Subject: Tabletop table tennis ball launcher

Hello,

We make components for household and sports goods, with our own toolroom and hand-assembly lines. We now want a complete product to put through them: a ball launcher that stands on the table and serves someone training alone. We plan 20,000 a year at a works cost of €30 at most, without adapter and handset.

It throws standard 40 mm, 2.7 g balls down a 2.74 by 1.525 m table. They should leave at least 200 mm above the table top, since the net is 152.5 mm high, at up to 10 m/s or more, with topspin or backspin as the player chooses. The rate should be adjustable up to 75 balls a minute. It should hold 40 balls, and because people heap them up, the feed must start under the weight of 100.

The aim is set by hand, from 3° down to 15° up. In play it swings from side to side over a width that the player sets. The widest swing must reach both side lines from 2.4 m out, there and back within 5 seconds.

It must be no taller than 500 mm, stand within a 400 mm circle, and weigh under 1.6 kg without balls and adapter. A 5 N sideways knock at the top must not tip it. People will grab it by the top, and not gently, so allow for a 30 N upward pull.

A jammed ball must be cleared by the machine, or everything must stop. Whatever wears in throwing the ball must be replaceable by the owner without tools.

We already buy a 12 V, 60 W adapter with a 5.5 by 2.1 mm plug and a 38 kHz infrared handset; please use both.

Regards

## Design

## What the table asks for

- **Swing.** The side line is 0.7625 m off centre, so 2.4 m out needs atan(0.7625/2.4) = 17.6° each way. I take 21°, which leaves room for error at the turning points.
- **Throw.** At 10 m/s a ball carries ½ × 0.0027 × 10² = 0.135 J. Energy is cheap; grip in a few milliseconds is the problem.
- **Knock.** With feet on a circle of 142 mm radius, the tipping line is 71 mm from the centre. At 440 mm height, 5 N makes 2.2 N m, and 1.4 kg resists with 1.0 N m. The foot opposite must hold down (2,200 − 975)/213 = 6 N, so the feet need suction.

## Layout: balls fall, then roll, then fly

Balls lie in a hopper. A rotor under them drops one at a time onto a ramp, and the ramp leads to the throwing wheels. Legs, drum and hopper stack to 440 mm.

| Choice | Taken | Rejected, and why |
|---|---|---|
| Throwing | Two driven wheels, one above the other | One wheel and a fixed plate: a rolling ball leaves at half the rim speed, 7.5 m/s of 15, and its spin can't be chosen |
| What swings | The whole drum, with hopper and electronics | Head and chute alone: the inlet, 51 mm behind the axis, moves 51 × sin 17.6° = 15 mm from a fixed drop hole; the ball has about 4 mm each side |
| Swing drive | Reversing pinion on a toothed sector | Crank: one width for each crank length |
| Tilt centre | At the port | At the wheels, 46 mm behind: at 15° the ball is 12 mm off centre, with 5 mm spare in a 50 mm port |
| Legs | Aluminium tube, 1 mm wall | Solid bar of the same outline: 0.38 kg more, which breaks the mass limit |

## Gripping a ball for 27 mm

The tyres are 36 mm across on axes 71 mm apart, so the gap is 35 mm and each tyre gives 2.5 mm. Contact lasts 2√(38² − 35.5²) = 27 mm. The sponge is the only spring; I estimate up to 20 N on each tyre.

Each wheel has its own 8,000 rpm motor, so unequal speeds give the spin. Direct drive saves gears and bearings, which serves the cost aim. Each motor is rated at 5 mN m, or 4.2 W at full speed. At 75 balls a minute, 10 m/s takes only 0.17 W, plus slip.

The nip tries to open the head. Two ribs beside the motors are 10 mm deep where the ball passes: 20 N × 26 mm over 59 mm³ is about 9 MPa in ABS. The 2 mm motor shaft works harder: 20 N × 12.3 mm / 0.785 mm³ = 313 MPa. Mild steel yields at about 250 MPa, and every ball repeats the bending, so a harder grade that also withstands fatigue must be settled with the motor's supplier.

The port leaves 5 mm round the ball, so a finger can reach through it toward the wheels. A visor therefore covers the front of both tyres, 2 mm ahead of them. It tilts with the head, so the ball stays centred in its 44 mm hole. A clip on the right holds it, and a finger in the hole pulls it off for a wheel change.

## One ball at a time

A 21 rpm gearmotor with four pockets gives 84 balls a minute; three would give 63. With 100 balls on the rotor, friction at its rim takes about 2.7 N × 0.3 × 0.075 m = 0.06 N m, against 0.35 N m rated. The motor hangs in a raised dome, because under a flat floor it would block the ramp.

A funnel holds the lowest balls over the pockets, and a roof covers the drop hole. The ramp falls 30° in the head, so it still falls 10° at full upward tilt. A foam pad deadens the landing.

The controller reads each motor's back-EMF, which needs no encoder. A stalled rotor backs up and tries again; at the third stall all drives stop.

## Swinging and tilting

The sweep uses the same gearmotor as the feed, so there is one type to buy. Fourteen teeth on a sector of an 82-tooth wheel give 5.86:1, hence 21.5° a second and 0.35 × 5.86 × 0.9 = 1.8 N m. Drum and balls weigh 13 N on a ring of 78 mm radius; at friction 0.1 to 0.2 that needs 0.1 to 0.2 N m. A spindle in an acetal bush centres the drum, and a cap below keeps the base on. Hard stops stand at 25°.

The head rides on curved shoes of 84 mm radius, centred on the port, from −5° to +20°. A thumb screw at the rear clamps it at 158 mm radius. Holding about 0.17 kg at 70 mm takes 0.12 N m, or 0.8 N there.

## Materials and processes at 20,000 a year

| Pieces | Material | Process |
|---|---|---|
| Hopper, shell, cover, side panel, base, chassis, deck, head halves, leg sockets, pivot cap, plugs, clips | ABS | Injection moulding |
| Cheeks, tilt quadrant | PA6-GF30 | Injection moulding |
| Wheel hubs | PA6 | Injection moulding |
| Rotor, windows | PC | Injection moulding |
| Guard, visor | PP | Injection moulding |
| Bush, glide ring, thrust washer, sweep pinion | Acetal | Injection moulding |
| Feet, wiper | TPE | Injection moulding |
| Tyres | Polyurethane foam | Moulding |
| Cushion | Polyurethane foam | Die cutting |
| Drive hubs, wheel arbors | Sintered steel | Pressing and sintering; arbors tapped |
| Legs | Aluminium 6063-T6 | Extruded, sawn, drilled |
| Stirring spring | Stainless steel 304 | Coiling |
| Boards | FR4 | Etching, soldering |

The volume pays for moulds, and moulds want walls near 2 mm and 0.5° of draft. The head splits along the ball's path, so each half draws off its core. The leg sockets are separate because the base's straight-drawing mould can't form sleeves at 32°.

Motors, jack, switch, lamp, magnet, ties and screws are bought.

## Wires that never cross the swing

Jack, switch, boards and motors all ride in the drum; only the adapter's own cord has to follow the swing. Combs hold the leads clear of the ball, and the wheel motors' leads have loops for the tilt. All peaks together are 2 + 2 + 0.19 + 0.19 + 0.1 = 4.5 A, within the adapter's 5 A.

## Assembly and the owner's repairs

1. Build the head with its motors, cushion, wheels and visor; add the cheeks and main board.
2. Fit jack, switch and sweep motor to the chassis, then the yoke and quadrant.
3. Lower the shell and snap on the cover. Screw the deck to shell and cheeks; add thumb screw, rotor and pinion.
4. Bring up the base and fit its cap, then sockets and legs. Latch the side panel and twist on the hopper.

To change a wheel, the owner switches off, pulls off the front cover and the visor, tilts the head, undoes a thumb screw and slides the wheel off.

## Check against the brief

| Target | Verdict |
|---|---|
| €30 | Not costed; bought parts, mouldings and labour must be added up before release; shared gearmotors, direct drive and no encoders serve it |
| 500 mm high; 400 mm circle | Met: 440 mm; at most 354 mm |
| Under 1.6 kg | 1.4 kg estimated; to be weighed |
| Ball leaves at 200 mm | Met: 232 mm with the feet pressed down |
| 10 m/s, chosen spin | To be tested; about 12 m/s expected |
| 75 balls a minute | To be tested; the rotor brings 84 pockets a minute, if the heap fills them |
| 40 balls | Met: 3.0 litres × 0.55 / 33.5 cm³ = 49 |
| Start under 100 balls | Torque met; wedged balls to be tested |
| −3° to +15° | Met: −5° to +20° |
| Side lines from 2.4 m, settable width | To be tested; 21° leaves 3.4° for error at the turning points |
| There and back in 5 s | Met at full speed: 84/21.5 = 3.9 s; the two turns have 1.1 s left, to be timed |
| 5 N knock | To be tested; relies on suction |
| 30 N pull | To be tested at the hopper's twist lock and the feet's grip on the legs |
| Jam handling | To be tested |
| Wearing parts changed without tools | Met for the wheels with their tyres; missed for the launch motors' bushes and brushes |
| Adapter, handset | Adapter met: 5.5 by 2.1 mm jack, 4.5 A of 5 A at peak. Handset, which sets wheels, feed and sweep: reception through the cover's window to be tested |

**Weak spots still to cure.** In the visor's hole the tyres lie only about 8 mm behind its edge, and a bent finger may reach round the visor's ends. Against that the visor needs lips that run back toward the tyres, and closed ends; the model has neither. A straight finger will still reach the tyres, because the hole must let the ball out. Whether they graze it at full speed must be tested before release; if they do, the wheels must be made to stop when a finger enters the port.

The launch motors' own bushes carry the nip load, their brushes wear too, and those motors are a workshop repair, so the brief's need is missed. Before release they must be made changeable by the owner without tools, unless the buyer accepts a workshop repair. Still to be worked out are a fastening that a hand can undo but the nip can't, a plug for the leads, a hole that lets the pressed-on arbor through, and the motor's way out of the drum. The model doesn't have this yet.

**Weak spots I accept.** Tyres need changing after about 1 mm of wear. The lower motor's leads must be crossed, which assembly has to check.

design.py (build123d, millimetres) builds the pieces and their assembly, and ends with product, the parts list, where each made piece names the folder of its shop programs. Part 1 of 3:

FILE: design.py
"""Tabletop table tennis robot: a hopper and feed rotor over a two-wheel head, in a drum that sweeps on a tripod."""
from functools import cache
from math import acos, atan2, cos, degrees, dist, hypot, pi, radians, sin, sqrt, tan

from build123d import *

BALL_D = 40  # ITTF ball
DRAFT, SHUT_OFF, WALL = 0.5, 3, 2  # an edge leans more where the mould's halves shut off along it
LEAN = tan(radians(DRAFT))
BOSS_D, PILOT_D, CLEAR_D = 6.5, 2.3, 3.4  # for 2.9 tapping screws
SMALL_PILOT_D = 1.7  # for 2.2 tapping screws

# Tripod. Heights are over the table; angles run anticlockwise from the front.
LEG_ANGLES, LEG_SPLAY, LEG_SPREAD = (0, 120, 240), 32, 139.5  # spread: where a leg's axis meets the table
LEG_W, LEG_D, LEG_CORNER, LEG_WALL = 24, 18, 3, 1
LAND_W, LAND_T, LEG_SCREW = 7, 3.5, 3  # a thick land in the flat wall takes a screw, this far from the top
FOOT_CIRCLE, FOOT_SINK, FOOT_WALL, FOOT_FLOOR = 142, 6, 2.5, 7
SEAL_W, SEAL_SLOPE = 0.4, 35  # the cup's wall is feathered from inside to a lip this wide
FOOT_ROWS = [(-35, 0), (-25.5, 14.5), (-15, 22), (0, 25), (13, 24), (24, 18.5), (32, 0)]  # along, radius about an axis FOOT_SINK under the table
TAB_ANGLE, TAB_REACH, TAB_W, TAB_T = 28, 42, 9, 3
TAB_BLEND = [(0, TAB_REACH, TAB_W), (TAB_T / 2, TAB_REACH - 0.2, TAB_W - 0.3), (TAB_T, TAB_REACH - 1.2, TAB_W - 2)]  # height, reach, width
PLUG_T, PLUG_DEPTH, PLUG_LIP = 1.5, 9, 0.7
BASE_Z, BASE_R, BASE_H, BASE_WALL, BASE_EDGE = 150, 81.6, 6.5, 2.2, 5.5
SOCKET_W, SOCKET_D, SOCKET_H, SOCKET_CORNER, SOCKET_WALL, MOUTH_TIP = 35, 26, 20.5, 7, 2.5, 14
SOCKET_RIB_W, SOCKET_RIB_H = 3, 1.2
FLANGE_W, FLANGE_D, SOCKET_SCREW, FLANGE_HOLE_R = 54, 31, 22.5, 0.8  # the screws' holes are square, with corners of this radius
SCREW_INSET = 4  # they stand this far inward of the flange's middle, so that the sweep's pinion passes their bosses
FLANGE_GATE, GATE_POCKET_D, GATE_ROOM = 6, 8, 1.2  # the flange's gate lies this far inward on its end, and a pocket in the base takes the vestige
LEG_Z, LEG_TOP, SOCKET_Z = FOOT_FLOOR + PLUG_T, BASE_Z, BASE_Z + SOCKET_WALL
LEG_L, LEG_END = ((LEG_TOP - z) / cos(radians(LEG_SPLAY)) for z in (LEG_Z, SOCKET_Z))  # the leg's top, from its foot and from its socket's face
STRETCH = 0.025  # rubber that grips is made this much under size

# Sweep: a pinion on the drum walks to and fro along a toothed sector of the base
SWEEP_POSE, SWEEP_HALF = 2.5, 21
SPINDLE_D, SPINDLE_Z, BUSH_D, BUSH_L, BUSH_Z, CAP_T = 20, 149.6, 24, 9, 161.2, 2.5
GLIDE_R, GLIDE_W, GLIDE_Z, GLIDE_SEATS = 79, 3.8, 154.2, (-38, 0, 38, 60)
MODULE, PRESSURE_ANGLE, SHIFT, BACKLASH = 1.25, 20, 0.2, 0.25  # the pinion is shifted out, and the sector as much in
PINION_TEETH, WHOLE_TEETH, SECTOR_TEETH = 14, 82, 13  # the sector is a part of a wheel of 82
SWEEP_RATIO, SWEEP_CENTRES = WHOLE_TEETH / PINION_TEETH, MODULE * (PINION_TEETH + WHOLE_TEETH) / 2
SECTOR_ANGLE, SECTOR_SPAN, SECTOR_TOP, PINION_Z, PINION_H = 60, 29.5, 162, 156, 8  # the sector's rim runs this far each way, to two sockets' bosses
STOP_CIRCLE, STOP_D, STOP_HALF = 68, 8, 25  # the drum's hard stops, far enough beyond the sweep that the controller turns it round short of them
MAGNET_D, MAGNET_H, MAGNET_Z = 6, 3, 159
CHASSIS_Z, CHASSIS_R, PEDESTAL_R, PEDESTAL_H = 163, 79.8, 14, 7
CHASSIS_RIBS, BASE_RIBS = (30, 165, 195, 330), (-17, 17)

# Drum. Heights are over its lower edge.
DRUM_Z, DRUM_H, DRUM_R, DRUM_WALL = 157, 133, 82.4, 2.2
PORT_Z, PORT_D = 80, 50
COVER_Z, COVER_R, COVER_TAB, COVER_PROUD, OPENING_R = 75, 55.5, 35.5, 1.2, 51
COVER_EDGE, PORT_EDGE = 0.6, 0.8
SNAPS = [(-25, 115.6, 1), (29, 112.6, 1), (0, 10.4, -1)]  # the cover's arms: across, height, and the way that the barb points
SNAP_L, SNAP_W, SNAP_T, SNAP_BARB, SNAP_PLAY = 12, 5, 1.5, 0.8, 0.1
LAMP_Z, EYE_Z, EYE_W, EYE_H = 120, 112.5, 9, 6
PANEL_Z, PANEL_W, PANEL_H, PANEL_LAP, SEAM = 69, 76, 88, 2, 0.25
PANE_Z, PANE_W, PANE_H = 45.5, 56, 29
PANE_PAD_W, PANE_PAD_H, PANE_PAD_T = 2, 6, 0.3  # a pad behind the window's edge takes its gate
LATCH_W, LATCH_DEPTH, LATCH_T, LATCH_BARB, LATCH_PROUD, CATCH_W, TONGUE_W = 14, 16, 1.8, 1.4, 2.5, 3, 30
JACK_AT, SWITCH_AT, INLET_W, INLET_H, INLET_R, INLET_T = (7.5, 19), (-10, 19), 40, 31, 80.5, 2.3  # at the rear
STAND_ANGLES, STAND_R = (50, 150, 210, 282), 75.5  # ribs that the shell stands on
PAD_ANGLES, PAD_CIRCLE, PAD_Z = (65, 125, 235, 295), 70, 124
LUGS, LUG_H, LUG_R, TWIST = {0: 14, 90: 8, 180: 8, 270: 8}, 3, 77, 8  # angle: width; the wide one lets the hopper on one way only
DETENT_ANGLES, DETENT_H, DETENT_SLIT = (90, 270), 0.45, (14, 1.2)

# Hopper. Heights are over the seam.
HOPPER_Z, HOPPER_H = DRUM_Z + DRUM_H, 148
NECK_R, BAND_R, BAND_Z, MOUTH_R, LIP_R, LIP_H = 80.8, 112, 122, 113.2, 116, 3.6
FLARE = (BAND_R - NECK_R) / BAND_Z
SPIGOT_R, SPIGOT_H = 78.7, 8
DIMPLES, DIMPLE_Z, DIMPLE_L, DIMPLE_R, DIMPLE_DEPTH = 8, 46, 48, 9, 2.8
DIMPLE_ROWS = [(-1.2, -0.15), (-1, 0), (-0.5, 0.62), (0, 1), (0.5, 0.62), (1, 0), (1.2, -0.15)]  # along, depth
CLIP_ANGLES, CLIP_CIRCLE, CLIP_L, CLIP_W, CLIP_H = (45, 135, 225, 315), 113.4, 8, 4.4, 2
CLIP_STEM = (5, 2, 2.4)

# Feeder. Heights are over the deck's top
DECK_Z, DECK_R, DECK_SKIRT, DOME_R, DOME_H, DOME_TOP = 304, 76.2, 12, 13.5, 44, 2.5
DECK_TIES, DECK_RIB, HORN_Y = (0, 30), 7.5, -14  # the deck is screwed to each cheek's top this far back, and so holds the shell down on the chassis
POCKETS, POCKET_CIRCLE, POCKET_D, DROP_D, DROP_RELIEF = 4, 51, 43, 44, 4  # the drop hole is drawn out toward the wheels
FIN_H, FIN_LEAN = 19, 3.5  # a fin behind the drop hole turns each ball toward the wheels, clear of the quadrant
ROTOR_R, ROTOR_PLATE, ROTOR_SLEEVE, ROTOR_H, ROTOR_CONE = 75, 28, 3, 58, (26.5, 18)
THRUST_T, STIR_AT, STIR_D, STIR_WIRE, STIR_L = 1.4, 12, 7, 0.8, 30
FUNNEL_R, FUNNEL_KNEE, FUNNEL_TOP, FUNNEL_WALL = 77, 53, 80, 1.6
GUARD_Z, GUARD_SPAN, GUARD_R, GUARD_PITCH = 42.5, 32, 27, 11  # the roof: its eaves, their angle each way from the rear, its inner edge and its slope
GUARD_CIRCLE, GUARD_SEAT, GUARD_ANGLES = 95, 66, (67.5, 157.5, 202.5, 292.5)
WIPER_R, WIPER_ARC, WIPER_T, WIPER_PEG_D = (32, 72), (-20, 16), 3, 3  # its arc runs from ahead of the eave onto the roof
WIPER_PEGS = [(39, 5), (66, 8)]  # along the eave, and up from it

# The load of balls: poured in along a spiral up to a level; then laid on one by one
POURS, POUR_R, POUR_START, POUR_LEVEL = 60, 80, 18, 400
LAID_ON = [(-11, -60), (69, -40), (39, -69), (2, 88), (61, -50), (-46, 65), (-48, -52), (-78, 28), (-33, -13), (-43, -72), (35, 9), (77, -16), (53, 52), (31, -68), (35, 45), (42, 13),
           (82, 27), (72, 37), (16, -27), (27, 49), (6, -65), (34, -39), (7, -65), (5, -25), (2, 67), (-53, -3), (-74, 33), (-9, 24), (18, 6), (-80, -20), (-39, 28), (-41, -65), (-35, 9)]

# Head and yoke, drawn from the side about the tilt axis at the port: x runs back, y up, z outward.
PIVOT = (0, -82, DRUM_Z + PORT_Z)
TILT, TILT_POSE = (-5, 20), 8
NIP, WHEEL_D, WHEEL_W, WHEEL_GAP = 46, 36, 20, 35
WHEEL_Y = (WHEEL_D + WHEEL_GAP) / 2
HUB_R, HUB_W, HUB_WEB, HUB_SOCKET = 9.5, 16.8, 1.8, 12
ARBOR_AF, ARBOR_L, WHEEL_SCREW_D, ARBOR_TAP_DRILL, ARBOR_THREAD, ARBOR_DRILLED = 6, 16, 3, 2.5, 5.2, 6.2  # tapped M3
WAY_W, WAY_H, MUZZLE, SHIELD, CHUTE_TOP, PLATE_Z = 21, 19.5, 26, 66, 48, 12  # the ball's way: half its width, and half its height at the wheels
THROAT, MOUTH, FLARE_W, KERB = 70, 100, 3.5, 8  # the chute's sides flare to a mouth; behind it the ball falls between guides on the cheeks, and strikes no edge
ENTRY, RAMP, ROOF = 60.5, 30, 22  # the ball rolls straight down into the wheels' bite, and still falls 10 degrees at full tilt
CUSHION_FROM, CUSHION_TO, CUSHION_T, CUSHION_PROUD, CUSHION_CORNER = 12, 92, 3, 0.2, 1  # up the ramp from the entry
HEAD_PLATE = [(MUZZLE + 0.5, -WAY_H), (28, -46), (33, -50), (59, -50), (SHIELD + 0.6, -42), (SHIELD + 0.6, 56), (58, 56), (54, 50), (33, 50), (28, 46), (MUZZLE + 0.5, WAY_H)]
SPINE_OFF, SPINE_L, SPINE_Z, TONGUE = 15, 92, 31, (53, 15)  # the ribs beside the motors; the right half's guide between the wheels
VISOR_SEAT, VISOR_H, VISOR_CORNER, VISOR_EXIT_D, VISOR_DEPTH = MUZZLE + 0.1, 84, 8, 44, 14  # low enough to come out through the cover's opening
VISOR_CATCH, VISOR_CLIP_W = 38, 8  # the crest of the ridge that its clip snaps over
HEAD_POST, EARS, EAR_OFF, EAR_T = (62.5, 52), (0, 34, 68), 5, 2.5
SHOE_R, SHOE_W, SHOE_ARC, SIDE_PAD_R, SIDE_PLAY = 84, 3, (-2, 30), 92, 0.1
CLAMP_R, CLAMP_ANGLE, TAIL_L, TAIL_W, TAIL_WALL = 158, 7.5, 12, 12, 2  # the head's tail, which holds the thumb screw's nut
QUADRANT_T, QUADRANT_W, QUADRANT_ARC, QUADRANT_FOOT, QUADRANT_Z = 2.4, 18, (-16, 16), (24.5, 68.5), DRUM_Z + INLET_H + 0.5
KNOB_D, KNOB_H, KNOB_HUB_D, KNOB_HUB_L, KNOB_STUD, NUT_AF, NUT_T = 24, 8, 9, 12, 10, 7, 3.2  # M4; the nut to ISO 4032
CHEEK_X, CHEEK_T, CHEEK_RIM, CHEEK_R = 27, 2.4, 8, 76
CHEEK_FRONT, CHEEK_BACK, CHEEK_TOP, CHEEK_FEET = 74, 134, 56, (82, 124)
CHEEK_FOOT = CHASSIS_Z + WALL - PIVOT[2]
GUIDE_H, GUIDE_FOOT = CHEEK_X - WAY_W - FLARE_W + 0.3, -30

# Bought motors: size 370 can, and the same can behind a 25GA spur gearbox
CAN_D, CAN_L, MOTOR_HOLES, TAG_AT, TAG_L = 24.4, 30.8, 8.5, 8, 3
MOTOR_SHAFT_D, MOTOR_SHAFT_L, MOTOR_NOSE_D, KNURL_L = 2, 14, 6.4, 5.5
GEARBOX_D, GEARBOX_L, GEARBOX_NOSE_D, OUTPUT_D, OUTPUT_L, OUTPUT_FLAT = 25, 25, 7, 4, 12, 1.5
DRIVE_AF, DRIVE_L, DRIVE_BOSS_D = 8, 8, 13.6  # a steel hexagon on each gearmotor's flat, and the boss round it

# Boards
PCB_T = 1.6
MAIN_SIZE, MAIN_HOLES, MAIN_AT, HALL_AT = (104, 48), (38, 17), (-37.5, 28, 219), (-49, 19)  # the Hall sensor lies far back, where the magnet passes square to the board
SOCKETS = {"supply": (-24, 17), "lower": (-21, -19), "upper": (-1, -19), "sweep": (-47, 8), "receiver": (42.5, -5.5), "feed": (42.5, 7)}
XH_PITCH, VH_PITCH = 2.5, 3.96  # JST; VH for the supply
ACROSS, FROM_ABOVE = ("sweep", "receiver", "feed"), ("receiver", "feed")  # sockets that stand across the board, and those that open at its top edge
RECEIVER_SIZE, RECEIVER_HOLE, RECEIVER_Y, RECEIVER_PADS = (36, 18), (13.5, -3), -73.7, (-5.4, -7.3)
RECEIVER_Z, RECEIVER_PITCH = 115.5, 3.6

# Leads, and the combs that hold them clear of the ball and the head
SUPPLY_LEAD, MOTOR_LEAD, RIBBON, TIE_Z = 1.8, 1.4, 1, 2
SWEEP_COMBS, SUPPLY_COMB, FEED_COMB, RIBBON_COMB = [(20, -14), (-20, -14)], (-27, 55.2), (-31, 14), (-33, 104)
RIBBON_LOOP = [(-50, -56, 259), (-63, -38, 254), (-69, -26, 240), (-70, -24, 218), (-70, -15, 209), (-70, -6, 218), (-70, -5, 250), (-65, 0, 270), (-57, 8, 280)]
FEED_LOOP = [(-47, 15, 296), (-59, 22, 284), (-64, 24, 260), (-64, 25, 236), (-58, 28, 229), (-53, 31, 238), (-53, 31, 274), (-51, 32, 285), (-46, 34, 287)]

FRONT = Plane.XZ  # looks out through the port
SIDE = Plane.YZ  # looks out through the side panel
INLET = Plane((0, 0, 0), x_dir=(-1, 0, 0), z_dir=(0, 1, 0))  # looks out through the jack and the switch
SEAM_SIDE = Plane.XY.rotated((0, 0, 112.5))  # starts a revolve between two dimples
PLUMB = Axis((0, 0, 0), (0, -sin(radians(LEG_SPLAY)), cos(radians(LEG_SPLAY))))  # upright, in a leg's own axes
LOW = (Align.CENTER, Align.CENTER, Align.MIN)


def around(radius, angle):
    """The place at that angle, anticlockwise from the front."""
    return radius * sin(radians(angle)), -radius * cos(radians(angle))


def polar(radius, angle):
    return radius * cos(radians(angle)), radius * sin(radians(angle))


def heading(a, b):
    return degrees(atan2(b[1] - a[1], b[0] - a[0]))


def up(x=0, y=0, z=0):
    return Plane((x, y, z), x_dir=(1, 0, 0), z_dir=(0, 0, 1))


def down(x=0, y=0, z=0):
    return Plane((x, y, z), x_dir=(1, 0, 0), z_dir=(0, 0, -1))


def turn(points, on=Plane.XY, mode=Mode.ADD, rounds=()):
    """Revolves an outline of (radius, height) about the normal of a plane; rounds: (corner, radius)."""
    with BuildSketch(Plane(on.origin, x_dir=on.x_dir, z_dir=-on.y_dir)) as half:
        Polygon(*points, align=None)
        for corner, radius in rounds:
            fillet(half.vertices().sort_by_distance(points[corner])[0], radius)
    return revolve(half.sketch, Axis(on.origin, on.z_dir), mode=mode)


def pin(on, d, h, mode=Mode.ADD, draft=DRAFT, lead=0):
    """A round boss or cored hole that narrows from the plane; lead: a chamfer on its tip."""
    tip = d / 2 - h * tan(radians(draft))
    return turn([(0, 0), (d / 2, 0), *([(tip, h - lead), (tip - lead, h)] if lead else [(tip, h)]), (0, h)], on, mode)


def hole(on, d, depth, lead=0.3):
    """A straight hole from the plane, with a lead-in."""
    turn([(0, 0), (d / 2 + lead, 0), *([(d / 2, lead)] if lead else []), (d / 2, depth), (0, depth)], on, Mode.SUBTRACT)


def pilot(on, depth, d=PILOT_D):
    """A cored hole for a tapping screw, with a lead-in."""
    r = d / 2 + LEAN * depth / 2
    turn([(0, 0), (r + 0.25, 0), (r, 0.25), (r - LEAN * depth, depth), (0, depth)], on, Mode.SUBTRACT)


def drafted(sketch, on, h, mode=Mode.ADD, draft=DRAFT):
    """A flat sketch, set on a plane and extruded so that it narrows."""
    with BuildPart(mode=Mode.PRIVATE) as prism:
        for face in sketch.faces():
            extrude(face if face.normal_at().Z > 0 else -face, h, taper=draft)
    placed = on.location * prism.part
    return placed if mode == Mode.PRIVATE else add(placed, mode=mode)


def oblong(w, h, r=0, at=(0, 0), angle=0):
    with BuildSketch() as shape:
        with Locations(at):
            RectangleRounded(w, h, r, rotation=angle) if r else Rectangle(w, h, rotation=angle)
    return shape.sketch


def outline(points, r=0):
    with BuildSketch() as shape:
        Polygon(*points, align=None)
        if r:
            fillet(shape.vertices(), r)
    return shape.sketch


def spoke(angle, r0, r1, t):
    """The plan of a radial rib."""
    return oblong(t, r1 - r0, at=around((r0 + r1) / 2, angle), angle=angle)


def curved_slot(radius, a0, a1, width):
    with BuildSketch() as shape:
        SlotArc(Edge.make_three_point_arc(*(polar(radius, a) for a in (a0, (a0 + a1) / 2, a1))), width)
    return shape.sketch


def drive_socket(on, depth, flats=DRIVE_AF, draft=0):
    """The seat for a steel hexagon, with a lead-in."""
    with BuildSketch(on) as shape:
        RegularPolygon(flats / 2 + 0.05 + depth * tan(radians(draft)), 6, major_radius=False)
    extrude(shape.sketch, depth, taper=draft, mode=Mode.SUBTRACT)
    pin(on, flats * 1.25, 1.2, Mode.SUBTRACT, draft=45)


def gear_radii(teeth, shift):
    """Root and tip."""
    return MODULE * (teeth / 2 + shift - 1.25), MODULE * (teeth / 2 + shift + 1)


def tooth(teeth, shift, inset=0.0):
    """One involute tooth on the x axis, which runs on into its rim; inset: its draft."""
    alpha, (root, tip) = radians(PRESSURE_ANGLE), gear_radii(teeth, shift)
    base, tip = MODULE * teeth / 2 * cos(alpha), tip - inset
    half = (pi / 2 + 2 * shift * tan(alpha) - (BACKLASH / 2 + 2 * inset) / MODULE) / teeth + tan(alpha) - alpha
    start = max(base, root - 0.3)
    radii = [start + (tip - start) * (k / 4) ** 1.5 for k in range(5)]
    flank = [polar(r, degrees(half - tan(acos(base / r)) + acos(base / r))) for r in radii]
    other, foot = [(x, -y) for x, y in flank], (root - 0.8) / start
    with BuildSketch() as shape:
        with BuildLine():
            Spline(*flank)
            ThreePointArc(flank[-1], (tip, 0), other[-1])
            Spline(*other[::-1])
            Polyline(other[0], *((x * foot, y * foot) for x, y in (other[0], flank[0])), flank[0])
        make_face()
    return shape.sketch


def sector(r0, r1, a0, a1, corner=0):
    with BuildSketch() as shape:
        Circle(r1)
        Circle(r0, mode=Mode.SUBTRACT)
        Polygon((0, 0), polar(2 * r1, a0), polar(2 * r1, a1), align=None, mode=Mode.INTERSECT)
        if corner:
            fillet(shape.vertices(), corner)
    return shape.sketch


def motor_holes(on, nose, depth):
    """A motor's face: its pilot and two M3 screws, 17 apart."""
    hole(on, nose + 0.2, depth)
    for side in (-1, 1):
        hole(Plane(on.origin + on.x_dir * side * MOTOR_HOLES, x_dir=on.x_dir, z_dir=on.z_dir), CLEAR_D, depth, 0)


def comb(on, gap, h):
    """Two fins that leads are pressed between, along the plane's x."""
    for side in (-1, 1):
        drafted(oblong(5, 1.6, at=(0, side * (gap / 2 + 0.8))), on, h)


# ---------------------------------------------------------------- tripod
def leg_section(grow=0.0):
    """A D: round to the outside, flat to the inside."""
    r = LEG_W / 2
    with BuildSketch() as shape:
        with BuildLine():
            side = Polyline((r + grow, r - LEG_D / 2), (r + grow, LEG_D / 2 + grow), (-r - grow, LEG_D / 2 + grow), (-r - grow, r - LEG_D / 2))
            ThreePointArc(side @ 1, (0, -LEG_D / 2 - grow), side @ 0)
        make_face()
        fillet(shape.vertices().group_by(Axis.Y)[-1], max(LEG_CORNER + grow, 0.5))
    return shape.sketch


def along_leg(y, z):
    """The plane square to the front leg, its normal running up the leg."""
    return Plane((0, y, z), x_dir=(1, 0, 0), z_dir=(0, sin(radians(LEG_SPLAY)), cos(radians(LEG_SPLAY))))


def leg_r(z):
    return LEG_SPREAD - z * tan(radians(LEG_SPLAY))


def mitred(sketch, z0, z1, draft=0, tip=0):
    """A prism along a leg, in the leg's own axes, between two levels over its origin. With draft it narrows downward; tip lowers its lower end on the inside."""
    low, high = z0 / PLUMB.direction.Z, z1 / PLUMB.direction.Z
    with BuildPart() as prism:
        drafted(mirror(sketch, Plane.XZ, mode=Mode.PRIVATE), down(z=high + 15), high - low + 30, draft=draft)
        split(bisect_by=Plane((0, 0, low), z_dir=PLUMB.direction.rotate(Axis.X, -tip)), keep=Keep.TOP)
        split(bisect_by=Plane((0, 0, high), z_dir=PLUMB.direction), keep=Keep.BOTTOM)
    return prism.part


def leg_bore(inset=0.0):
    with BuildSketch() as shape:
        add(leg_section(-LEG_WALL - inset))
        add(oblong(LAND_W + 2 * inset, 2 * (LAND_T + inset), at=(0, LEG_D / 2)), mode=Mode.SUBTRACT)
    return shape.sketch


def leg_screw(top, y):
    """Looks into the leg's flat side where the screw goes; top: the leg's upper end, along its axis."""
    return Plane((0, y, top - LEG_SCREW), x_dir=(1, 0, 0), z_dir=(0, -1, 0))


def make_leg():
    with BuildPart() as leg:
        add(mitred(leg_section(), 0, LEG_TOP - LEG_Z))
        add(mitred(leg_bore(), 0, LEG_TOP - LEG_Z), mode=Mode.SUBTRACT)
        hole(leg_screw(LEG_L, LEG_D / 2), PILOT_D, LAND_T, 0)
    return leg.part


def make_foot_plug():
    """Bonded into the leg's mitred end; the foot is stretched over its lip"""
    with BuildPart() as plug:
        add(mitred(leg_section(PLUG_LIP), -PLUG_T, 0))
        add(mitred(leg_bore(0.33), 0, PLUG_DEPTH, draft=-0.55))
        add(mitred(leg_bore(1.3), 0, PLUG_DEPTH, draft=0.55), mode=Mode.SUBTRACT)
    return plug.part


@cache
def foot_dome(inset):
    rows = [(y * (1 - inset / FOOT_ROWS[-1][0]), r * (1 - inset / FOOT_ROWS[3][1])) for y, r in FOOT_ROWS]
    with BuildPart() as dome:
        with BuildSketch(Plane((0, 0, -FOOT_SINK), x_dir=(0, 1, 0), z_dir=(-1, 0, 0))):
            with BuildLine():
                Spline(*rows, tangents=((0.55, 0.85), (0, -1)))
                Line(rows[-1], rows[0])
            make_face()
        revolve(axis=Axis((0, 0, -FOOT_SINK), (0, 1, 0)))
        split(bisect_by=Plane.XY, keep=Keep.TOP)
    return dome.part


def foot_socket(grow, z0, z1, draft=0):
    """The leg's end in the foot, between two levels over the socket's floor."""
    return along_leg(FOOT_CIRCLE - leg_r(FOOT_FLOOR), FOOT_FLOOR).location * mitred(leg_section(grow), z0, z1, draft)


def foot_room(inset):
    """Under the cup: the dome's hollow, which flares out to the lip, less the leg's socket."""
    rim = foot_dome(0).faces().sort_by(Axis.Z)[0].outer_wire()
    marks = [(rim @ (k / 24), (rim % (k / 24)).cross(Vector(0, 0, 1))) for k in range(24)]
    with BuildPart() as room:
        for run in (0, 6):
            lip = SEAL_W - inset / 8 + run
            with BuildSketch(up(z=run * tan(radians(SEAL_SLOPE)))):
                with BuildLine():
                    add(Edge.make_spline([at - way * lip * (1 if way.dot(at) > 0 else -1) for at, way in marks], periodic=True, parameters=list(range(25))))
                make_face()
        loft(ruled=True)
        add(foot_dome(FOOT_WALL - inset))
        add(foot_socket(FOOT_WALL + 0.5 - inset, inset - FOOT_WALL, 20, draft=1), mode=Mode.SUBTRACT)
    return room.part


def make_foot():
    """A suction cup with a feathered lip and two release tabs; it can be pressed 4.5 down. The leg is a stretch fit in its socket."""
    with BuildPart(mode=Mode.PRIVATE) as tab:  # it widens into the dome, and a web blends its top
        for z, reach, width in TAB_BLEND:
            with BuildSketch(up(z=z)):
                add(outline([(-width / 2 - 5, 18), (width / 2 + 5, 18), (width / 2 - 0.5, reach), (0.5 - width / 2, reach)], width / 2 - 0.8))
        loft()
        turn([(0, TAB_T - 1), (6.5, TAB_T - 1), (6.5, TAB_T - 0.1), (4.2, TAB_T + 0.7), (2.6, TAB_T + 2), (1.5, TAB_T + 4), (0, TAB_T + 4)], up(0, 26.5))
    with BuildPart() as foot:
        add(foot_dome(0))
        add([tab.part.rotate(Axis.Z, side * TAB_ANGLE) for side in (-1, 1)])
        add(foot_room(0), mode=Mode.SUBTRACT)
        add(foot_socket(-STRETCH * LEG_W / 2, 0, 20), mode=Mode.SUBTRACT)
        add(foot_socket(PLUG_LIP, 0, PLUG_T), mode=Mode.SUBTRACT)
    return foot.part


def flange_y():
    """The middle of the front socket's flange."""
    return -leg_r(BASE_Z + SOCKET_WALL / 2)


def socket_screws():
    """Seen from above, on the front socket."""
    return [(side * SOCKET_SCREW, flange_y() + SCREW_INSET) for side in (-1, 1)]


def flange_top():
    """The face that a socket is screwed to the base by, in the socket's own axes."""
    return Plane((0, 0, 0), x_dir=(1, 0, 0), z_dir=PLUMB.direction)


def flange_holes():
    """Upright, so that each screw's head bears all round. Their flat sides let the mould's halves meet on the slant inside them"""
    with BuildPart() as holes:
        for x, _ in socket_screws():
            drafted(oblong(CLEAR_D, CLEAR_D, FLANGE_HOLE_R, at=(x, SCREW_INSET - SOCKET_WALL / 2 * tan(radians(LEG_SPLAY)))), flange_top().offset(-SOCKET_WALL), SOCKET_WALL, draft=0)
    return holes.part


def make_leg_socket():
    """A ribbed sleeve; a screw draws the leg onto the pad in its flat side. Its flange is let into the base, which a mould without angled cores can't form in one"""
    strips = [oblong(2.2, SOCKET_D - 1.5, at=(x, 0)) for x in (-8.5, 0, 8.5)] + [oblong(SOCKET_W - 1.5, 2.2, at=(0, y)) for y in (-2.5, 4)] + [oblong(7, 6, at=(0, LEG_D / 2))]
    with BuildPart(mode=Mode.PRIVATE) as ribs:
        for strip in strips:
            add(mitred(strip, 1.5 - SOCKET_H, -SOCKET_WALL, 0.6, MOUTH_TIP))
        add(mitred(leg_section(-0.04), -SOCKET_H - 4, 0), mode=Mode.SUBTRACT)
        loft([mitred(leg_section(grow), z, 0).faces().sort_by(PLUMB)[0] for grow, z in ((0.19, -SOCKET_H - 4), (-0.05, -SOCKET_WALL - 1.3))], mode=Mode.SUBTRACT)
    with BuildPart() as socket:
        add(mitred(oblong(SOCKET_W + 1, SOCKET_D + 1, SOCKET_CORNER), -SOCKET_H, -SOCKET_WALL, 1, MOUTH_TIP))
        fillet(socket.faces().sort_by(PLUMB)[0].edges(), 1)
        add(mitred(oblong(SOCKET_RIB_W + 1, 2 * SOCKET_RIB_H + 2, 1.6, at=(0, 0.5 - SOCKET_D / 2)), -SOCKET_H - 0.5, -SOCKET_WALL, 1, MOUTH_TIP))  # the bead down its outer side
        add(mitred(oblong(SOCKET_W - 2 * SOCKET_WALL - 0.8, SOCKET_D - 2 * SOCKET_WALL - 0.8, SOCKET_CORNER - SOCKET_WALL), -SOCKET_H, -SOCKET_WALL, -1, MOUTH_TIP), mode=Mode.SUBTRACT)
        add(ribs.part)
        add(mitred(oblong(FLANGE_W + 0.3, FLANGE_D + 0.3, 5), -SOCKET_WALL, 0, draft=0.6))  # a flange for two screws
        add(flange_holes(), mode=Mode.SUBTRACT)
        hole(leg_screw(LEG_END, SOCKET_D / 2 + 1), CLEAR_D, 6, 0)
    return socket.part


def socket_recess(angle, grow):
    """The recess for a socket's flange, with a pocket for the vestige of its gate, or with grow the wall round them."""
    depth = FLANGE_D / cos(radians(LEG_SPLAY)) + SOCKET_WALL * tan(radians(LEG_SPLAY))
    with BuildPart() as recess:
        drafted(oblong(FLANGE_W + 0.6 + 2 * grow, depth + 0.6 + 2 * grow, 4.5 + grow, at=(0, flange_y())), Plane.XY, SOCKET_WALL + grow, draft=1)
        pin(up((FLANGE_W - GATE_POCKET_D) / 2 + GATE_ROOM, FLANGE_GATE - leg_r(SOCKET_Z)), GATE_POCKET_D + 2 * grow, SOCKET_WALL + grow, draft=1)
    return recess.part.rotate(Axis.Z, angle)


def base_screws():
    return [tuple(Vector(at).rotate(Axis.Z, angle))[:2] for angle in LEG_ANGLES for at in socket_screws()]


def magnet_at():
    """Under the main board's Hall sensor, at mid-sweep."""
    return MAIN_AT[0] - PCB_T - 0.6, MAIN_AT[1] + HALL_AT[1]


def toothed_sector():
    """Stands on the base's floor; its teeth are drafted"""
    (root, tip), top = gear_radii(WHOLE_TEETH, -SHIFT), SECTOR_TOP - BASE_Z
    with BuildPart(mode=Mode.PRIVATE) as one:
        loft([up(z=z).location * tooth(WHOLE_TEETH, -SHIFT, LEAN * (z - PINION_Z + BASE_Z)) for z in (WALL, top)], ruled=True)
    with BuildPart() as teeth:
        drafted(sector(root - 1.6, root + 0.05, -SECTOR_SPAN, SECTOR_SPAN), up(z=WALL), top - WALL)
        add([one.part.rotate(Axis.Z, (k - SECTOR_TEETH // 2) * 360 / WHOLE_TEETH) for k in range(SECTOR_TEETH)])
        turn([(tip - 1.2, top), (tip + 1, top - 1.5), (tip + 1, top)], mode=Mode.SUBTRACT)
    return teeth.part.rotate(Axis.Z, SECTOR_ANGLE - 90)


def make_base():
    hub, r = BUSH_Z - BASE_Z, BUSH_D / 2
    pad, seat = SOCKET_WALL + WALL, GLIDE_Z - BASE_Z
    with BuildPart() as base:
        turn([(r + 0.03, 0), (BASE_R - 0.2, 0), (BASE_R, BASE_H), (BASE_R - BASE_WALL, BASE_H), (BASE_R - BASE_WALL - 0.2, BASE_WALL), (r + 2.6, BASE_WALL), (r + 2.4, hub),
              (r + 0.55, hub), (r + 0.15, hub - 0.4)], rounds=[(1, BASE_EDGE), (4, BASE_EDGE - BASE_WALL)])
        add(toothed_sector())
        for angle in LEG_ANGLES:
            add(socket_recess(angle, WALL))
            for side in BASE_RIBS:
                drafted(spoke(angle + side, r + 1, GLIDE_R - GLIDE_W - 0.3, 1.3), up(z=2), BASE_H - 2)
            for side in (*BASE_RIBS, *GLIDE_SEATS):  # seats for the glide ring
                drafted(spoke(angle + side, GLIDE_R - GLIDE_W - 1, BASE_R - 2, 1.8), up(z=2), seat - 2)
            add(socket_recess(angle, 0), mode=Mode.SUBTRACT)
        for at in base_screws():
            pin(up(*at, pad - 1), BOSS_D + 0.2, 6.5)
            pilot(up(*at, SOCKET_WALL), 7.5)
        for side in (-1, 1):  # stops for the chassis' peg
            at = around(STOP_CIRCLE, 180 + side * (STOP_HALF + degrees(STOP_D / STOP_CIRCLE)))
            pin(up(*at, 2), STOP_D, 8, lead=0.5)
            pin(down(*at, 10), STOP_D - 3, 10 - BASE_WALL, Mode.SUBTRACT)
        top = MAGNET_Z + MAGNET_H - BASE_Z  # the magnet's seat
        pin(up(*magnet_at(), pad - 1), MAGNET_D + 2.8, top - pad + 1)
        hole(down(*magnet_at(), top), MAGNET_D + 0.1, MAGNET_H)
        pin(down(*magnet_at(), top - MAGNET_H), MAGNET_D - 1.5, top - MAGNET_H - pad, Mode.SUBTRACT)
    return base.part


def make_pivot_bush():
    """Centres the drum; it is captive under the chassis"""
    r, bore = BUSH_D / 2, SPINDLE_D / 2 + 0.2
    with BuildPart() as bush:
        turn([(bore - 0.1, -BUSH_L), (r - 0.45, -BUSH_L), (r - 0.05, 0.4 - BUSH_L), (r + 0.05, 0), (r + 3, 0), (r + 3, 1.5), (bore + 0.5, 1.5), (bore, 1)])
    return bush.part


def make_glide_ring():
    """The drum's skirt slides on it, so that weight and knocks go straight to the legs"""
    h = DRUM_Z - GLIDE_Z - 0.05
    with BuildPart() as glide:
        turn([(GLIDE_R - GLIDE_W, 0), (GLIDE_R - 0.08, 0), (GLIDE_R, h), (GLIDE_R - GLIDE_W + 0.1, h)])
        for angle in LEG_ANGLES:  # pips that straddle a seat, against turning
            for side in (-1.6, 1.6):
                pin(down(*around(GLIDE_R - GLIDE_W + 1.2, angle + GLIDE_SEATS[-1] + side)), 2, 1.4, draft=0, lead=0.3)
    return glide.part


def make_pivot_cap():
    """Screwed onto the spindle's end; it keeps the base on"""
    r = BUSH_D / 2 + 4
    with BuildPart() as cap:
        turn([(CLEAR_D / 2, 0), (r, 0), (r - 0.2, -2 * CAP_T), (r - WALL, -2 * CAP_T), (r - WALL - 0.1, -CAP_T), (CLEAR_D / 2, -CAP_T)], rounds=[(2, 1), (4, 1)])
    return cap.part


# ---------------------------------------------------------------- sweep
def pinion_at():
    return around(SWEEP_CENTRES, SECTOR_ANGLE)


def inlet_holes():
    """The cut-outs of the jack and of the rocker switch (19.2 x 12.9), in the chassis' axes."""
    face = Plane(INLET.location * Pos(0, DRUM_Z - CHASSIS_Z, INLET_R - 4))
    with BuildPart() as holes:
        drafted(oblong(12.9, 19.2, at=SWITCH_AT), face, 5, draft=0)
        pin(Plane(face.location * Pos(*JACK_AT)), 8.2, 5, draft=0)
    return holes.part


def quadrant_screws():
    return [(side * QUADRANT_FOOT[0], QUADRANT_FOOT[1]) for side in (-1, 1)]


def make_chassis():
    """The drum's floor, with the spindle that it sweeps on and the plate for jack and switch"""
    r, skirt, foot = SPINDLE_D / 2, DRUM_Z - CHASSIS_Z, SPINDLE_Z - CHASSIS_Z
    with BuildPart() as chassis:
        turn([(0, foot), (r - 0.7, foot), (r - 0.08, foot + 0.6), (r + 0.05, 0), (CHASSIS_R - WALL - 0.1, 0), (CHASSIS_R - WALL + 0.1, skirt), (CHASSIS_R + 0.1, skirt),
              (CHASSIS_R, WALL - 0.6), (CHASSIS_R - 0.6, WALL), (r - 1.9, WALL), (r - 2.1, foot + WALL), (BOSS_D / 2 + 0.2, foot + WALL), (BOSS_D / 2, foot + 10), (0, foot + 10)])
        drafted(oblong(INLET_W - 0.6, 6, at=(0, INLET_R - 4.2)), Plane.XY, WALL)
        with BuildSketch(SIDE) as plate:
            Polygon((INLET_R - INLET_T, 0), (INLET_R, 0), (INLET_R, INLET_H + skirt), (INLET_R - INLET_T + 0.4, INLET_H + skirt), align=None)
        with BuildPart(mode=Mode.PRIVATE) as inlet:  # it fills a notch in the shell
            extrude(plate.sketch, INLET_W, both=True)
            drafted(oblong(INLET_W + 0.2, 20, at=(0, INLET_R)), Plane.XY, INLET_H, Mode.INTERSECT, draft=0.6)
        add(inlet.part)
        for side in (-1, 1):
            drafted(oblong(1.8, 7, at=(side * (INLET_W / 2 - 1.4), INLET_R - 4.5)), up(z=1), INLET_H + skirt - 4)
        add(inlet_holes(), mode=Mode.SUBTRACT)
        for at in quadrant_screws():
            h = QUADRANT_Z - CHASSIS_Z
            pin(up(*at, 1), BOSS_D + 0.6, h - 1)
            pilot(down(*at, h), 8.5)
            pin(up(*at), 3.8, h - 10.5, Mode.SUBTRACT)
        pin(down(0, STOP_CIRCLE, 1), STOP_D, 10.5, lead=0.5)  # the peg between the base's stops
        pin(up(0, STOP_CIRCLE, -9.5), STOP_D - 3, 9.5, Mode.SUBTRACT)
        for at, gap in [(at, MOTOR_LEAD) for at in SWEEP_COMBS] + [(SUPPLY_COMB, SUPPLY_LEAD)]:
            comb(up(*at, 1), gap, 7)
        pilot(up(z=foot), 8.5)
        for angle in CHASSIS_RIBS:
            drafted(spoke(angle, r + 1, CHASSIS_R - 4, 1.2), up(z=1), 3.2)
        pin(up(*pinion_at(), 1), 2 * (PEDESTAL_R + WALL) + 0.2, PEDESTAL_H - 1, draft=1)
        pin(up(*pinion_at()), 2 * PEDESTAL_R + 0.2, PEDESTAL_H - DOME_TOP, Mode.SUBTRACT, draft=1)
        motor_holes(down(*pinion_at(), PEDESTAL_H), GEARBOX_NOSE_D, DOME_TOP)
        x, z, _ = SNAPS[-1]  # the keeper of the cover's lower arm
        drafted(oblong(WALL, 8, at=(x, snap_y(x, z) + SNAP_L + SNAP_PLAY - 4)), up(z=1), z - SNAP_PLAY + skirt - 1, draft=0)
        for side in (-1, 1):  # fences that place the cheeks
            for x in (CHEEK_X - 0.9, CHEEK_X + CHEEK_RIM + 0.9):
                drafted(oblong(1.5, 44, at=(side * x, PIVOT[1] + sum(CHEEK_FEET) / 2 + 4)), up(z=1), 3)
        for at in cheek_screws():
            hole(up(*at), CLEAR_D, WALL, 0)
    return chassis.part


def make_drive_hub():
    """Takes a gearmotor's torque off its 4 mm D-shaft in steel, and gives it to the rotor or the pinion on six flats"""
    with BuildPart() as hub:
        with BuildSketch():
            RegularPolygon(DRIVE_AF / 2, 6, major_radius=False)
        extrude(amount=DRIVE_L)
        with BuildSketch():
            Circle(OUTPUT_D / 2 + 0.02)
            with Locations((OUTPUT_FLAT + 1.02, 0)):
                Rectangle(2, OUTPUT_D, mode=Mode.SUBTRACT)
        extrude(amount=DRIVE_L, mode=Mode.SUBTRACT)
    return hub.part


def make_sweep_pinion():
    """The sweep asks 2 N of its teeth, and the motor can give 50. A hand that twists the drum turns the spur gearbox backward at about 2 N m, which is 0.35 N m at its shaft"""
    root, tip = gear_radii(PINION_TEETH, SHIFT)
    with BuildPart() as pinion:
        with BuildSketch():
            Circle(root)
            with PolarLocations(0, PINION_TEETH):
                add(tooth(PINION_TEETH, SHIFT))
        extrude(amount=PINION_H)
        turn([(tip - 1.2, 0), (tip + 1, 1.5), (tip + 1, 0)], mode=Mode.SUBTRACT)
        drive_socket(down(z=PINION_H), PINION_Z + PINION_H - (CHASSIS_Z + PEDESTAL_H - OUTPUT_L))
        hole(Plane.XY, 2.2, PINION_H, 0)
    return pinion.part


# ---------------------------------------------------------------- drum
def drum_r(z, off=0.0):
    return DRUM_R - LEAN * z + off


@cache
def band(inner, outer):
    """The layer between two offsets from the drum's outside; inner None fills it."""
    with BuildPart() as layer:
        turn([*((drum_r(z, outer), z) for z in (0, DRUM_H)), *((0 if inner is None else drum_r(z, inner), z) for z in (DRUM_H, 0))])
    return layer.part


def patch(sketch, facing, inner, outer, draft=0):
    """The part of that layer which lies behind a sketch, seen from outside."""
    with BuildPart() as skin:
        drafted(sketch, facing.offset(50), 40, draft=draft)
        add(band(inner, outer), mode=Mode.INTERSECT)
    return skin.part


def inward(x, z, y=-DRUM_R - 4):
    return Plane((x, y, z), x_dir=(1, 0, 0), z_dir=(0, 1, 0))


def cover_opening(play):
    with BuildPart() as plug:
        pin(inward(0, COVER_Z), 2 * (OPENING_R - play) + 0.4, 35)
    return plug.part


def snap_y(x, z):
    """Where a cover's arm begins to bend, just inside the shell."""
    return 0.8 - sqrt(drum_r(z, -DRUM_WALL) ** 2 - (abs(x) + SNAP_W / 2) ** 2)


def snap_arm(x, z, way):
    """Its barb goes in at 30 degrees and is pulled out at 45: about 8 N, at a strain of 1.3%. Upper and lower barbs point apart, so the cover's play frees none"""
    root, start, tip = -DRUM_R - 1, snap_y(x, z), SNAP_PLAY + SNAP_BARB
    catch = start + SNAP_L
    side = [(root, -SNAP_T - 0.15), (root, tip + 0.15), (start, tip + 0.05), (start + 0.8, 0), (catch, 0), (catch + tip, tip), (catch + tip + 0.4, tip), (catch + 3.4, -0.3), (catch + 3.4, 0.1 - SNAP_T)]
    with BuildPart() as arm:
        with BuildSketch(SIDE.offset(x)):
            Polygon(*((y, z + way * h) for y, h in side), align=None)
        extrude(amount=SNAP_W, both=True)
        drafted(oblong(SNAP_W + 0.2, 10), inward(x, z, root), 30, Mode.INTERSECT, draft=0.6)
        add(band(None, COVER_PROUD / 2), mode=Mode.INTERSECT)
    return arm.part


def snap_keeper(x, z):
    """A rib that hangs behind the shell's opening; an upper barb hooks behind its lower corner"""
    start, edge = snap_y(x, z), COVER_Z + sqrt(OPENING_R**2 - (abs(x) - 1) ** 2) + 0.3
    back = start + SNAP_L + SNAP_PLAY
    with BuildPart() as rib:
        with BuildSketch(SIDE.offset(x)):
            Polygon((-DRUM_R, PAD_Z), (-DRUM_R, edge), (start + 0.5, edge), (start + 2, z + SNAP_PLAY), (back, z + SNAP_PLAY), (back + 0.1, PAD_Z), align=None)
        extrude(amount=WALL, both=True)
        drafted(oblong(WALL, 60, at=(x, DRUM_R)), down(z=PAD_Z), PAD_Z - z, Mode.INTERSECT)
        add(band(None, -1.2), mode=Mode.INTERSECT)
    return rib.part


def inlet_notch():
    with BuildPart() as notch:
        drafted(oblong(INLET_W + 0.8, 60, at=(0, DRUM_R + 22)), Plane.XY, INLET_H + 0.3)
    return notch.part


def panel_outline(play):
    return oblong(PANEL_W - 2 * play, PANEL_H - 2 * play, 2.5 - play, at=(0, PANEL_Z))


def panel_opening(play):
    """The ledge runs along the top, the bottom and the rear edge."""
    return oblong(PANEL_W - PANEL_LAP - 2 * play, PANEL_H - 2 * (PANEL_LAP + play), 2.5 - play, at=(-PANEL_LAP / 2, PANEL_Z))


def shell_inside():
    """Narrowest at the deck's pads, and eased at the foot for the chassis."""
    return [(drum_r(PAD_Z, -DRUM_WALL) + 0.1, DRUM_H), (drum_r(PAD_Z, -DRUM_WALL), PAD_Z), (drum_r(20, -DRUM_WALL), 20), (drum_r(0, -DRUM_WALL) + 0.1, 0)]


def knob_z(tilt):
    """Where the thumb screw comes through the shell's rear."""
    return PORT_Z + (drum_r(PORT_Z) - PIVOT[1]) * tan(radians(CLAMP_ANGLE - tilt))


def knob_slot():
    with BuildSketch() as shape:
        with Locations((0, sum(map(knob_z, TILT)) / 2)):
            SlotCenterToCenter(knob_z(TILT[0]) - knob_z(TILT[1]), KNOB_HUB_D + 1.6, rotation=90)
    return shape.sketch


def catch_x():
    """The square face inside the shell that the panel's barb hooks behind."""
    return sqrt(drum_r(PANEL_Z, -DRUM_WALL) ** 2 - (PANEL_W / 2 - PANEL_LAP + CATCH_W) ** 2)


def make_shell():
    floor = CHASSIS_Z + WALL - DRUM_Z
    with BuildPart() as shell:
        turn([(drum_r(0), 0), (drum_r(DRUM_H), DRUM_H), *shell_inside()], rounds=[(1, 0.6)])
        for angle in STAND_ANGLES:  # ribs whose lower ends stand on the chassis
            add(drafted(spoke(180 - angle, STAND_R, DRUM_R + 1, 3.2), down(z=PAD_Z), PAD_Z - floor, Mode.PRIVATE) & band(None, -1.2))
        for angle in PAD_ANGLES:  # pads for the deck
            at = around(PAD_CIRCLE, angle)
            drafted(spoke(180 - angle, PAD_CIRCLE - 5, drum_r(PAD_Z, -1), 10), down(z=PAD_Z), 2.5)
            pin(down(*at, PAD_Z), BOSS_D + 0.2, 11)
            pilot(down(*at, PAD_Z), 9.5)
        for angle, width in LUGS.items():  # twist lugs for the hopper
            drafted(spoke(angle, LUG_R, drum_r(DRUM_H, -1), width), up(z=DRUM_H - LUG_H), LUG_H)
        add(cover_opening(0), mode=Mode.SUBTRACT)
        add([snap_keeper(x, z) for x, z, _ in SNAPS[:2]])
        drafted(oblong(SNAP_W + 0.6, SNAP_T + SNAP_BARB + 0.8, 0.3), inward(0, SNAPS[-1][1] + 0.35), 8, Mode.SUBTRACT, draft=0)  # for the cover's lower arm
        add(patch(panel_outline(0), SIDE, -DRUM_WALL / 2, 1), mode=Mode.SUBTRACT)
        add(patch(panel_opening(0), SIDE, -DRUM_WALL - 0.5, 1), mode=Mode.SUBTRACT)
        catch = oblong(5, 5, at=(catch_x() + 2.5 - LEAN * (PAD_Z - PANEL_Z), -(PANEL_W / 2 - PANEL_LAP + 2.45)))
        add(drafted(catch, down(z=PAD_Z), PAD_Z - PANEL_Z + LATCH_W / 2 + 2, Mode.PRIVATE) & band(None, -1.6))
        add(inlet_notch(), mode=Mode.SUBTRACT)  # it lifts off past the jack and the switch
        add(patch(knob_slot(), INLET, -DRUM_WALL - 0.5, 1), mode=Mode.SUBTRACT)
        for tilt in range(TILT[0], TILT[1] + 1, 5):  # the tilt scale, read against the middle of the knob
            length = 10 if tilt == 0 else 6
            add([patch(oblong(length, 1, at=(side * (KNOB_D / 2 - 3 + length / 2), knob_z(tilt))), INLET, -0.4, 1) for side in (-1, 1)], mode=Mode.SUBTRACT)
    return shell.part


def keyhole():
    with BuildSketch() as shape:
        with Locations((0, COVER_Z)):
            Circle(COVER_R)
        add(oblong(COVER_TAB, COVER_Z, at=(0, COVER_Z / 2 - 1)))
        fillet(shape.vertices().filter_by_position(Axis.Y, 1, COVER_Z - 2), 4)
    return shape.sketch

def make_front_cover():
    """The door to the wheels: a finger in the port pulls it off, and it hangs aside on its ribbon."""
    with BuildPart(mode=Mode.PRIVATE) as spigot:
        add(cover_opening(0.2) & band(-1.2, 0))
        back = spigot.faces().sort_by(SortBy.AREA)[-2:].sort_by(Axis.Y)[-1]
        chamfer(back.edges().sort_by(SortBy.LENGTH)[-1], 0.6)
    with BuildPart() as cover:
        add(patch(keyhole(), FRONT, 0, COVER_PROUD, draft=2))
        fillet(cover.faces().sort_by(SortBy.AREA)[-2:].sort_by(Axis.Y)[0].edges().filter_by(lambda edge: edge.bounding_box().max.Z > 1), COVER_EDGE)
        split(bisect_by=up(z=0.3), keep=Keep.TOP)
        add(spigot.part)
        add([snap_arm(*place) for place in SNAPS])
        for side in (-1, 1):  # bosses for the receiver board
            seat = (side * RECEIVER_HOLE[0], RECEIVER_Z + RECEIVER_HOLE[1])
            pin(inward(*seat, RECEIVER_Y - 6), 5, 6)
            pilot(Plane((seat[0], RECEIVER_Y, seat[1]), z_dir=(0, -1, 0)), 5.6, SMALL_PILOT_D)
        comb(inward(*RIBBON_COMB, -74.6), RIBBON + 0.1, 8.6)
        hole(inward(0, PORT_Z), PORT_D, 12, 0)
        fillet(cover.faces().sort_by(SortBy.AREA)[-1].inner_wires()[0].edges(), PORT_EDGE)
        hole(inward(0, LAMP_Z), 5.3, 7, 0)
        drafted(oblong(EYE_W, EYE_H, 1), inward(0, EYE_Z), 7, Mode.SUBTRACT, draft=0)
    return cover.part


def make_receiver_window():
    with BuildPart() as window:
        drafted(oblong(EYE_W - 0.2, EYE_H - 0.2, 1), Plane.XY, 2.3, draft=0)
        drafted(oblong(EYE_W + 3, EYE_H - 0.2, 1), down(), 1, draft=0)
        drafted(oblong(EYE_W - 2.4, EYE_H - 2.4, 0.5), up(z=-1), 2, Mode.SUBTRACT, draft=2)
    return window.part


def latch_outline():
    """The hairpin spring at the panel's rear edge, seen from above: (x, y). About 7 N on its tab, which stands proud of the skin, frees it."""
    edge, barb = PANEL_W / 2 - PANEL_LAP, catch_x() - 0.1
    free, root, foot, t = edge - SEAM, edge - 9, barb - LATCH_DEPTH + 1, LATCH_T
    tab, heel = sqrt(drum_r(PANEL_Z) ** 2 - edge**2) + LATCH_PROUD, free - 2.2  # the heel swings in clear of the shell's ledge
    return [(barb + 6, root), (foot, root + 0.6), (foot, heel), (barb - 4, free - 0.3), (barb - 0.5, edge + LATCH_BARB), (barb, edge + LATCH_BARB), (barb, free), (tab, free - 0.15), (tab, free - t),
            (barb - 2, free - t - 0.15), (foot + t, heel - t + 0.3), (foot + t, root + t + 0.6), (barb + 6, root + t)]


def across_latch(points):
    """An outline like the hairpin's, over the latch's width, which narrows inward."""
    with BuildPart() as latch:
        with BuildSketch(up(z=PANEL_Z)):
            Polygon(*points, align=None)
        extrude(amount=LATCH_W, both=True)
        drafted(oblong(30, LATCH_W, at=(PANEL_W / 2, PANEL_Z)), SIDE.offset(50), 60, Mode.INTERSECT, draft=-0.6)
    return latch.part


def make_side_panel():
    edge, hairpin = PANEL_W / 2, latch_outline()
    with BuildPart() as panel:
        add(patch(panel_outline(SEAM), SIDE, -DRUM_WALL / 2, 0))
        add(patch(panel_opening(SEAM), SIDE, -DRUM_WALL - 0.05, -DRUM_WALL / 2))
        add(patch(oblong(8, TONGUE_W, 1.5, at=(1 - edge, PANEL_Z)), SIDE, -DRUM_WALL - 1.5, -DRUM_WALL - 0.05))  # tongue
        drafted(oblong(10, LATCH_W + 2, at=(hairpin[-1][1] + 5, PANEL_Z)), SIDE.offset(60), 25, Mode.SUBTRACT, draft=0)  # finger notch
        add(across_latch(hairpin))
        add(patch(oblong(PANE_W + 0.3, PANE_H + 0.3, 1.6, at=(0, PANE_Z)), SIDE, -DRUM_WALL / 2, 1), mode=Mode.SUBTRACT)
        add(patch(oblong(PANE_W - 5, PANE_H - 5, 1.5, at=(0, PANE_Z)), SIDE, -DRUM_WALL - 1, 1), mode=Mode.SUBTRACT)
        add(patch(oblong(PANE_PAD_W + 2, PANE_PAD_H + 2, at=(PANE_W / 2 + 0.15 - PANE_PAD_W / 2 - 1, PANE_Z)), SIDE, -DRUM_WALL - 1, 1), mode=Mode.SUBTRACT)  # the ledge is open under the window's gate
    return panel.part


def pane_pad():
    """The free end of the pad behind the window's rear edge, looking outward."""
    return Plane(SIDE.location * Pos(PANE_W / 2 - PANE_PAD_W / 2, PANE_Z, sqrt(drum_r(PANE_Z, -DRUM_WALL / 2) ** 2 - (PANE_W / 2) ** 2) - PANE_PAD_T))


def make_panel_window():
    with BuildPart() as pane:
        add(patch(oblong(PANE_W, PANE_H, 1.5, at=(0, PANE_Z)), SIDE, -DRUM_WALL / 2, 0.1))
        drafted(oblong(PANE_PAD_W, PANE_PAD_H), pane_pad(), PANE_PAD_T + 1, draft=0)
    return pane.part


# ---------------------------------------------------------------- hopper
def hopper_r(z, inset=0.0):
    return NECK_R + FLARE * z - inset * hypot(1, FLARE)


def dimple(inset):
    """The spindle that presses one lens-shaped dimple into the cone; its axis lies DIMPLE_R outside the skin."""
    slant = Vector(0, -FLARE, 1).normalized()
    inward = Vector(0, 1, FLARE).normalized()
    centre = Vector(0, -hopper_r(DIMPLE_Z), DIMPLE_Z) - inward * DIMPLE_R
    rows = [(t * DIMPLE_L / 2, DIMPLE_R + inset + DIMPLE_DEPTH * depth) for t, depth in DIMPLE_ROWS]
    with BuildPart() as spindle:
        with BuildSketch(Plane(centre, x_dir=slant, z_dir=(1, 0, 0))):
            with BuildLine():
                Spline(*((x, -r) for x, r in rows))
                Polyline((rows[-1][0], -rows[-1][1]), (rows[-1][0], 0), (rows[0][0], 0), (rows[0][0], -rows[0][1]))
            make_face()
        revolve(axis=Axis(centre, slant))
    return spindle.part


@cache
def hopper_body(inset):
    """The hopper as one solid, that far inside its outer skin."""
    top = HOPPER_H - LIP_H
    with BuildPart() as body:
        turn([(0, -SPIGOT_H), (SPIGOT_R - inset - 0.1, -SPIGOT_H), (SPIGOT_R - inset, inset), (hopper_r(inset, inset), inset), (BAND_R - inset, BAND_Z + inset / 6), (MOUTH_R - inset, top), (MOUTH_R - inset + 0.2, HOPPER_H), (0, HOPPER_H)], SEAM_SIDE)
        lens = dimple(inset)
        add([lens.rotate(Axis.Z, 360 * k / DIMPLES) for k in range(DIMPLES)], mode=Mode.SUBTRACT)
    return body.part


def guard_seat():
    return DECK_Z + GUARD_SEAT - HOPPER_Z


def twist_slot(angle):
    """An L-slot in the spigot, drawn at the front: the lug comes in from below and is turned to the end. Two hooks are stiff and bear the robot when it is lifted;
    a slit makes the other two into fingers 23 long, whose detents give at 4 N each, or 0.9 N m on the hopper."""
    w, run, (slit_l, slit_h), floor = LUGS[angle] / 2 + 0.2, SPIGOT_R * radians(TWIST), DETENT_SLIT, -LUG_H - 0.05
    mouth = run - w - 0.3
    finger = [(-w, floor + slit_h), (-w - slit_l, floor + slit_h), (-w - slit_l, floor), (w, floor), (w + 0.8, DETENT_H - LUG_H)]
    hook = [(-w, floor - 0.15), (mouth - 2, floor - 0.15)]
    return outline([(-w, 0), *(finger if angle in DETENT_ANGLES else hook), (mouth, floor - 0.6), (mouth, -SPIGOT_H), (run + w + 0.6, -SPIGOT_H), (run + w + 0.6, 0)])


def make_hopper():
    with BuildPart() as hopper:
        add(hopper_body(0))
        turn([(MOUTH_R - 1, HOPPER_H - LIP_H), (LIP_R, HOPPER_H - LIP_H), (LIP_R, HOPPER_H), (MOUTH_R - 1, HOPPER_H)], rounds=[(1, 2), (2, 0.8)])
        add(hopper_body(WALL), mode=Mode.SUBTRACT)
        for angle in GUARD_ANGLES:  # bosses for the guard
            at = around(GUARD_CIRCLE, angle)
            with BuildPart(mode=Mode.PRIVATE) as boss:
                pin(up(*at, guard_seat() - 36), 5.6, 36)
                turn([(0, 0), (hopper_r(0, 1), 0), (hopper_r(BAND_Z, 1), BAND_Z), (0, BAND_Z)], mode=Mode.INTERSECT)
            add(boss.part)
            pilot(down(*at, guard_seat()), 13, SMALL_PILOT_D)
        for angle in LUGS:
            drafted(twist_slot(angle), FRONT.rotated((0, 0, angle)).offset(SPIGOT_R - 6), 8, Mode.SUBTRACT, draft=0)
        for angle in CLIP_ANGLES:
            drafted(oblong(*CLIP_STEM[:2], 0.5, at=around(CLIP_CIRCLE, angle), angle=angle), up(z=HOPPER_H - CLIP_STEM[2]), 3, Mode.SUBTRACT, draft=0)
    return hopper.part


def make_rim_clip():
    with BuildPart() as clip:
        drafted(oblong(CLIP_L, CLIP_W, 2), Plane.XY, CLIP_H, draft=3)
        fillet(clip.edges().group_by(Axis.Z)[-1], 1)
        drafted(oblong(CLIP_STEM[0] - 0.15, CLIP_STEM[1] - 0.15, 0.5), down(), CLIP_STEM[2] - 0.2, draft=0)
        chamfer(clip.edges().group_by(Axis.Z)[0], 0.3)
    return clip.part


# ---------------------------------------------------------------- feeder
def deck_ties():
    """Over the cheeks, in the order of the shell's pads."""
    x, (fore, aft) = CHEEK_X + CHEEK_RIM / 2, DECK_TIES
    return [(x, fore), (x, aft), (-x, aft), (-x, fore)]


def deck_screws():
    """Each screw's place, and how far under the deck's top its well stands."""
    return [(at, DECK_Z - PIVOT[2] - CHEEK_TOP) for at in deck_ties()] + [(around(PAD_CIRCLE, angle), DECK_Z - DRUM_Z - PAD_Z) for angle in PAD_ANGLES]


def deck_well(at, depth, off):
    with BuildPart() as well:
        pin(down(*at), 2 * (5.4 - off), depth - off * 1.2)
    return well.part


def drop_fin():
    """From the side; its front edge leans in under the drop hole."""
    back = POCKET_CIRCLE + DROP_D / 2
    return [(back, -1), (back - FIN_LEAN, -FIN_H), (back - FIN_LEAN + 3, -FIN_H), (DECK_R - 1, -DECK_SKIRT), (DECK_R - 1, -1)]
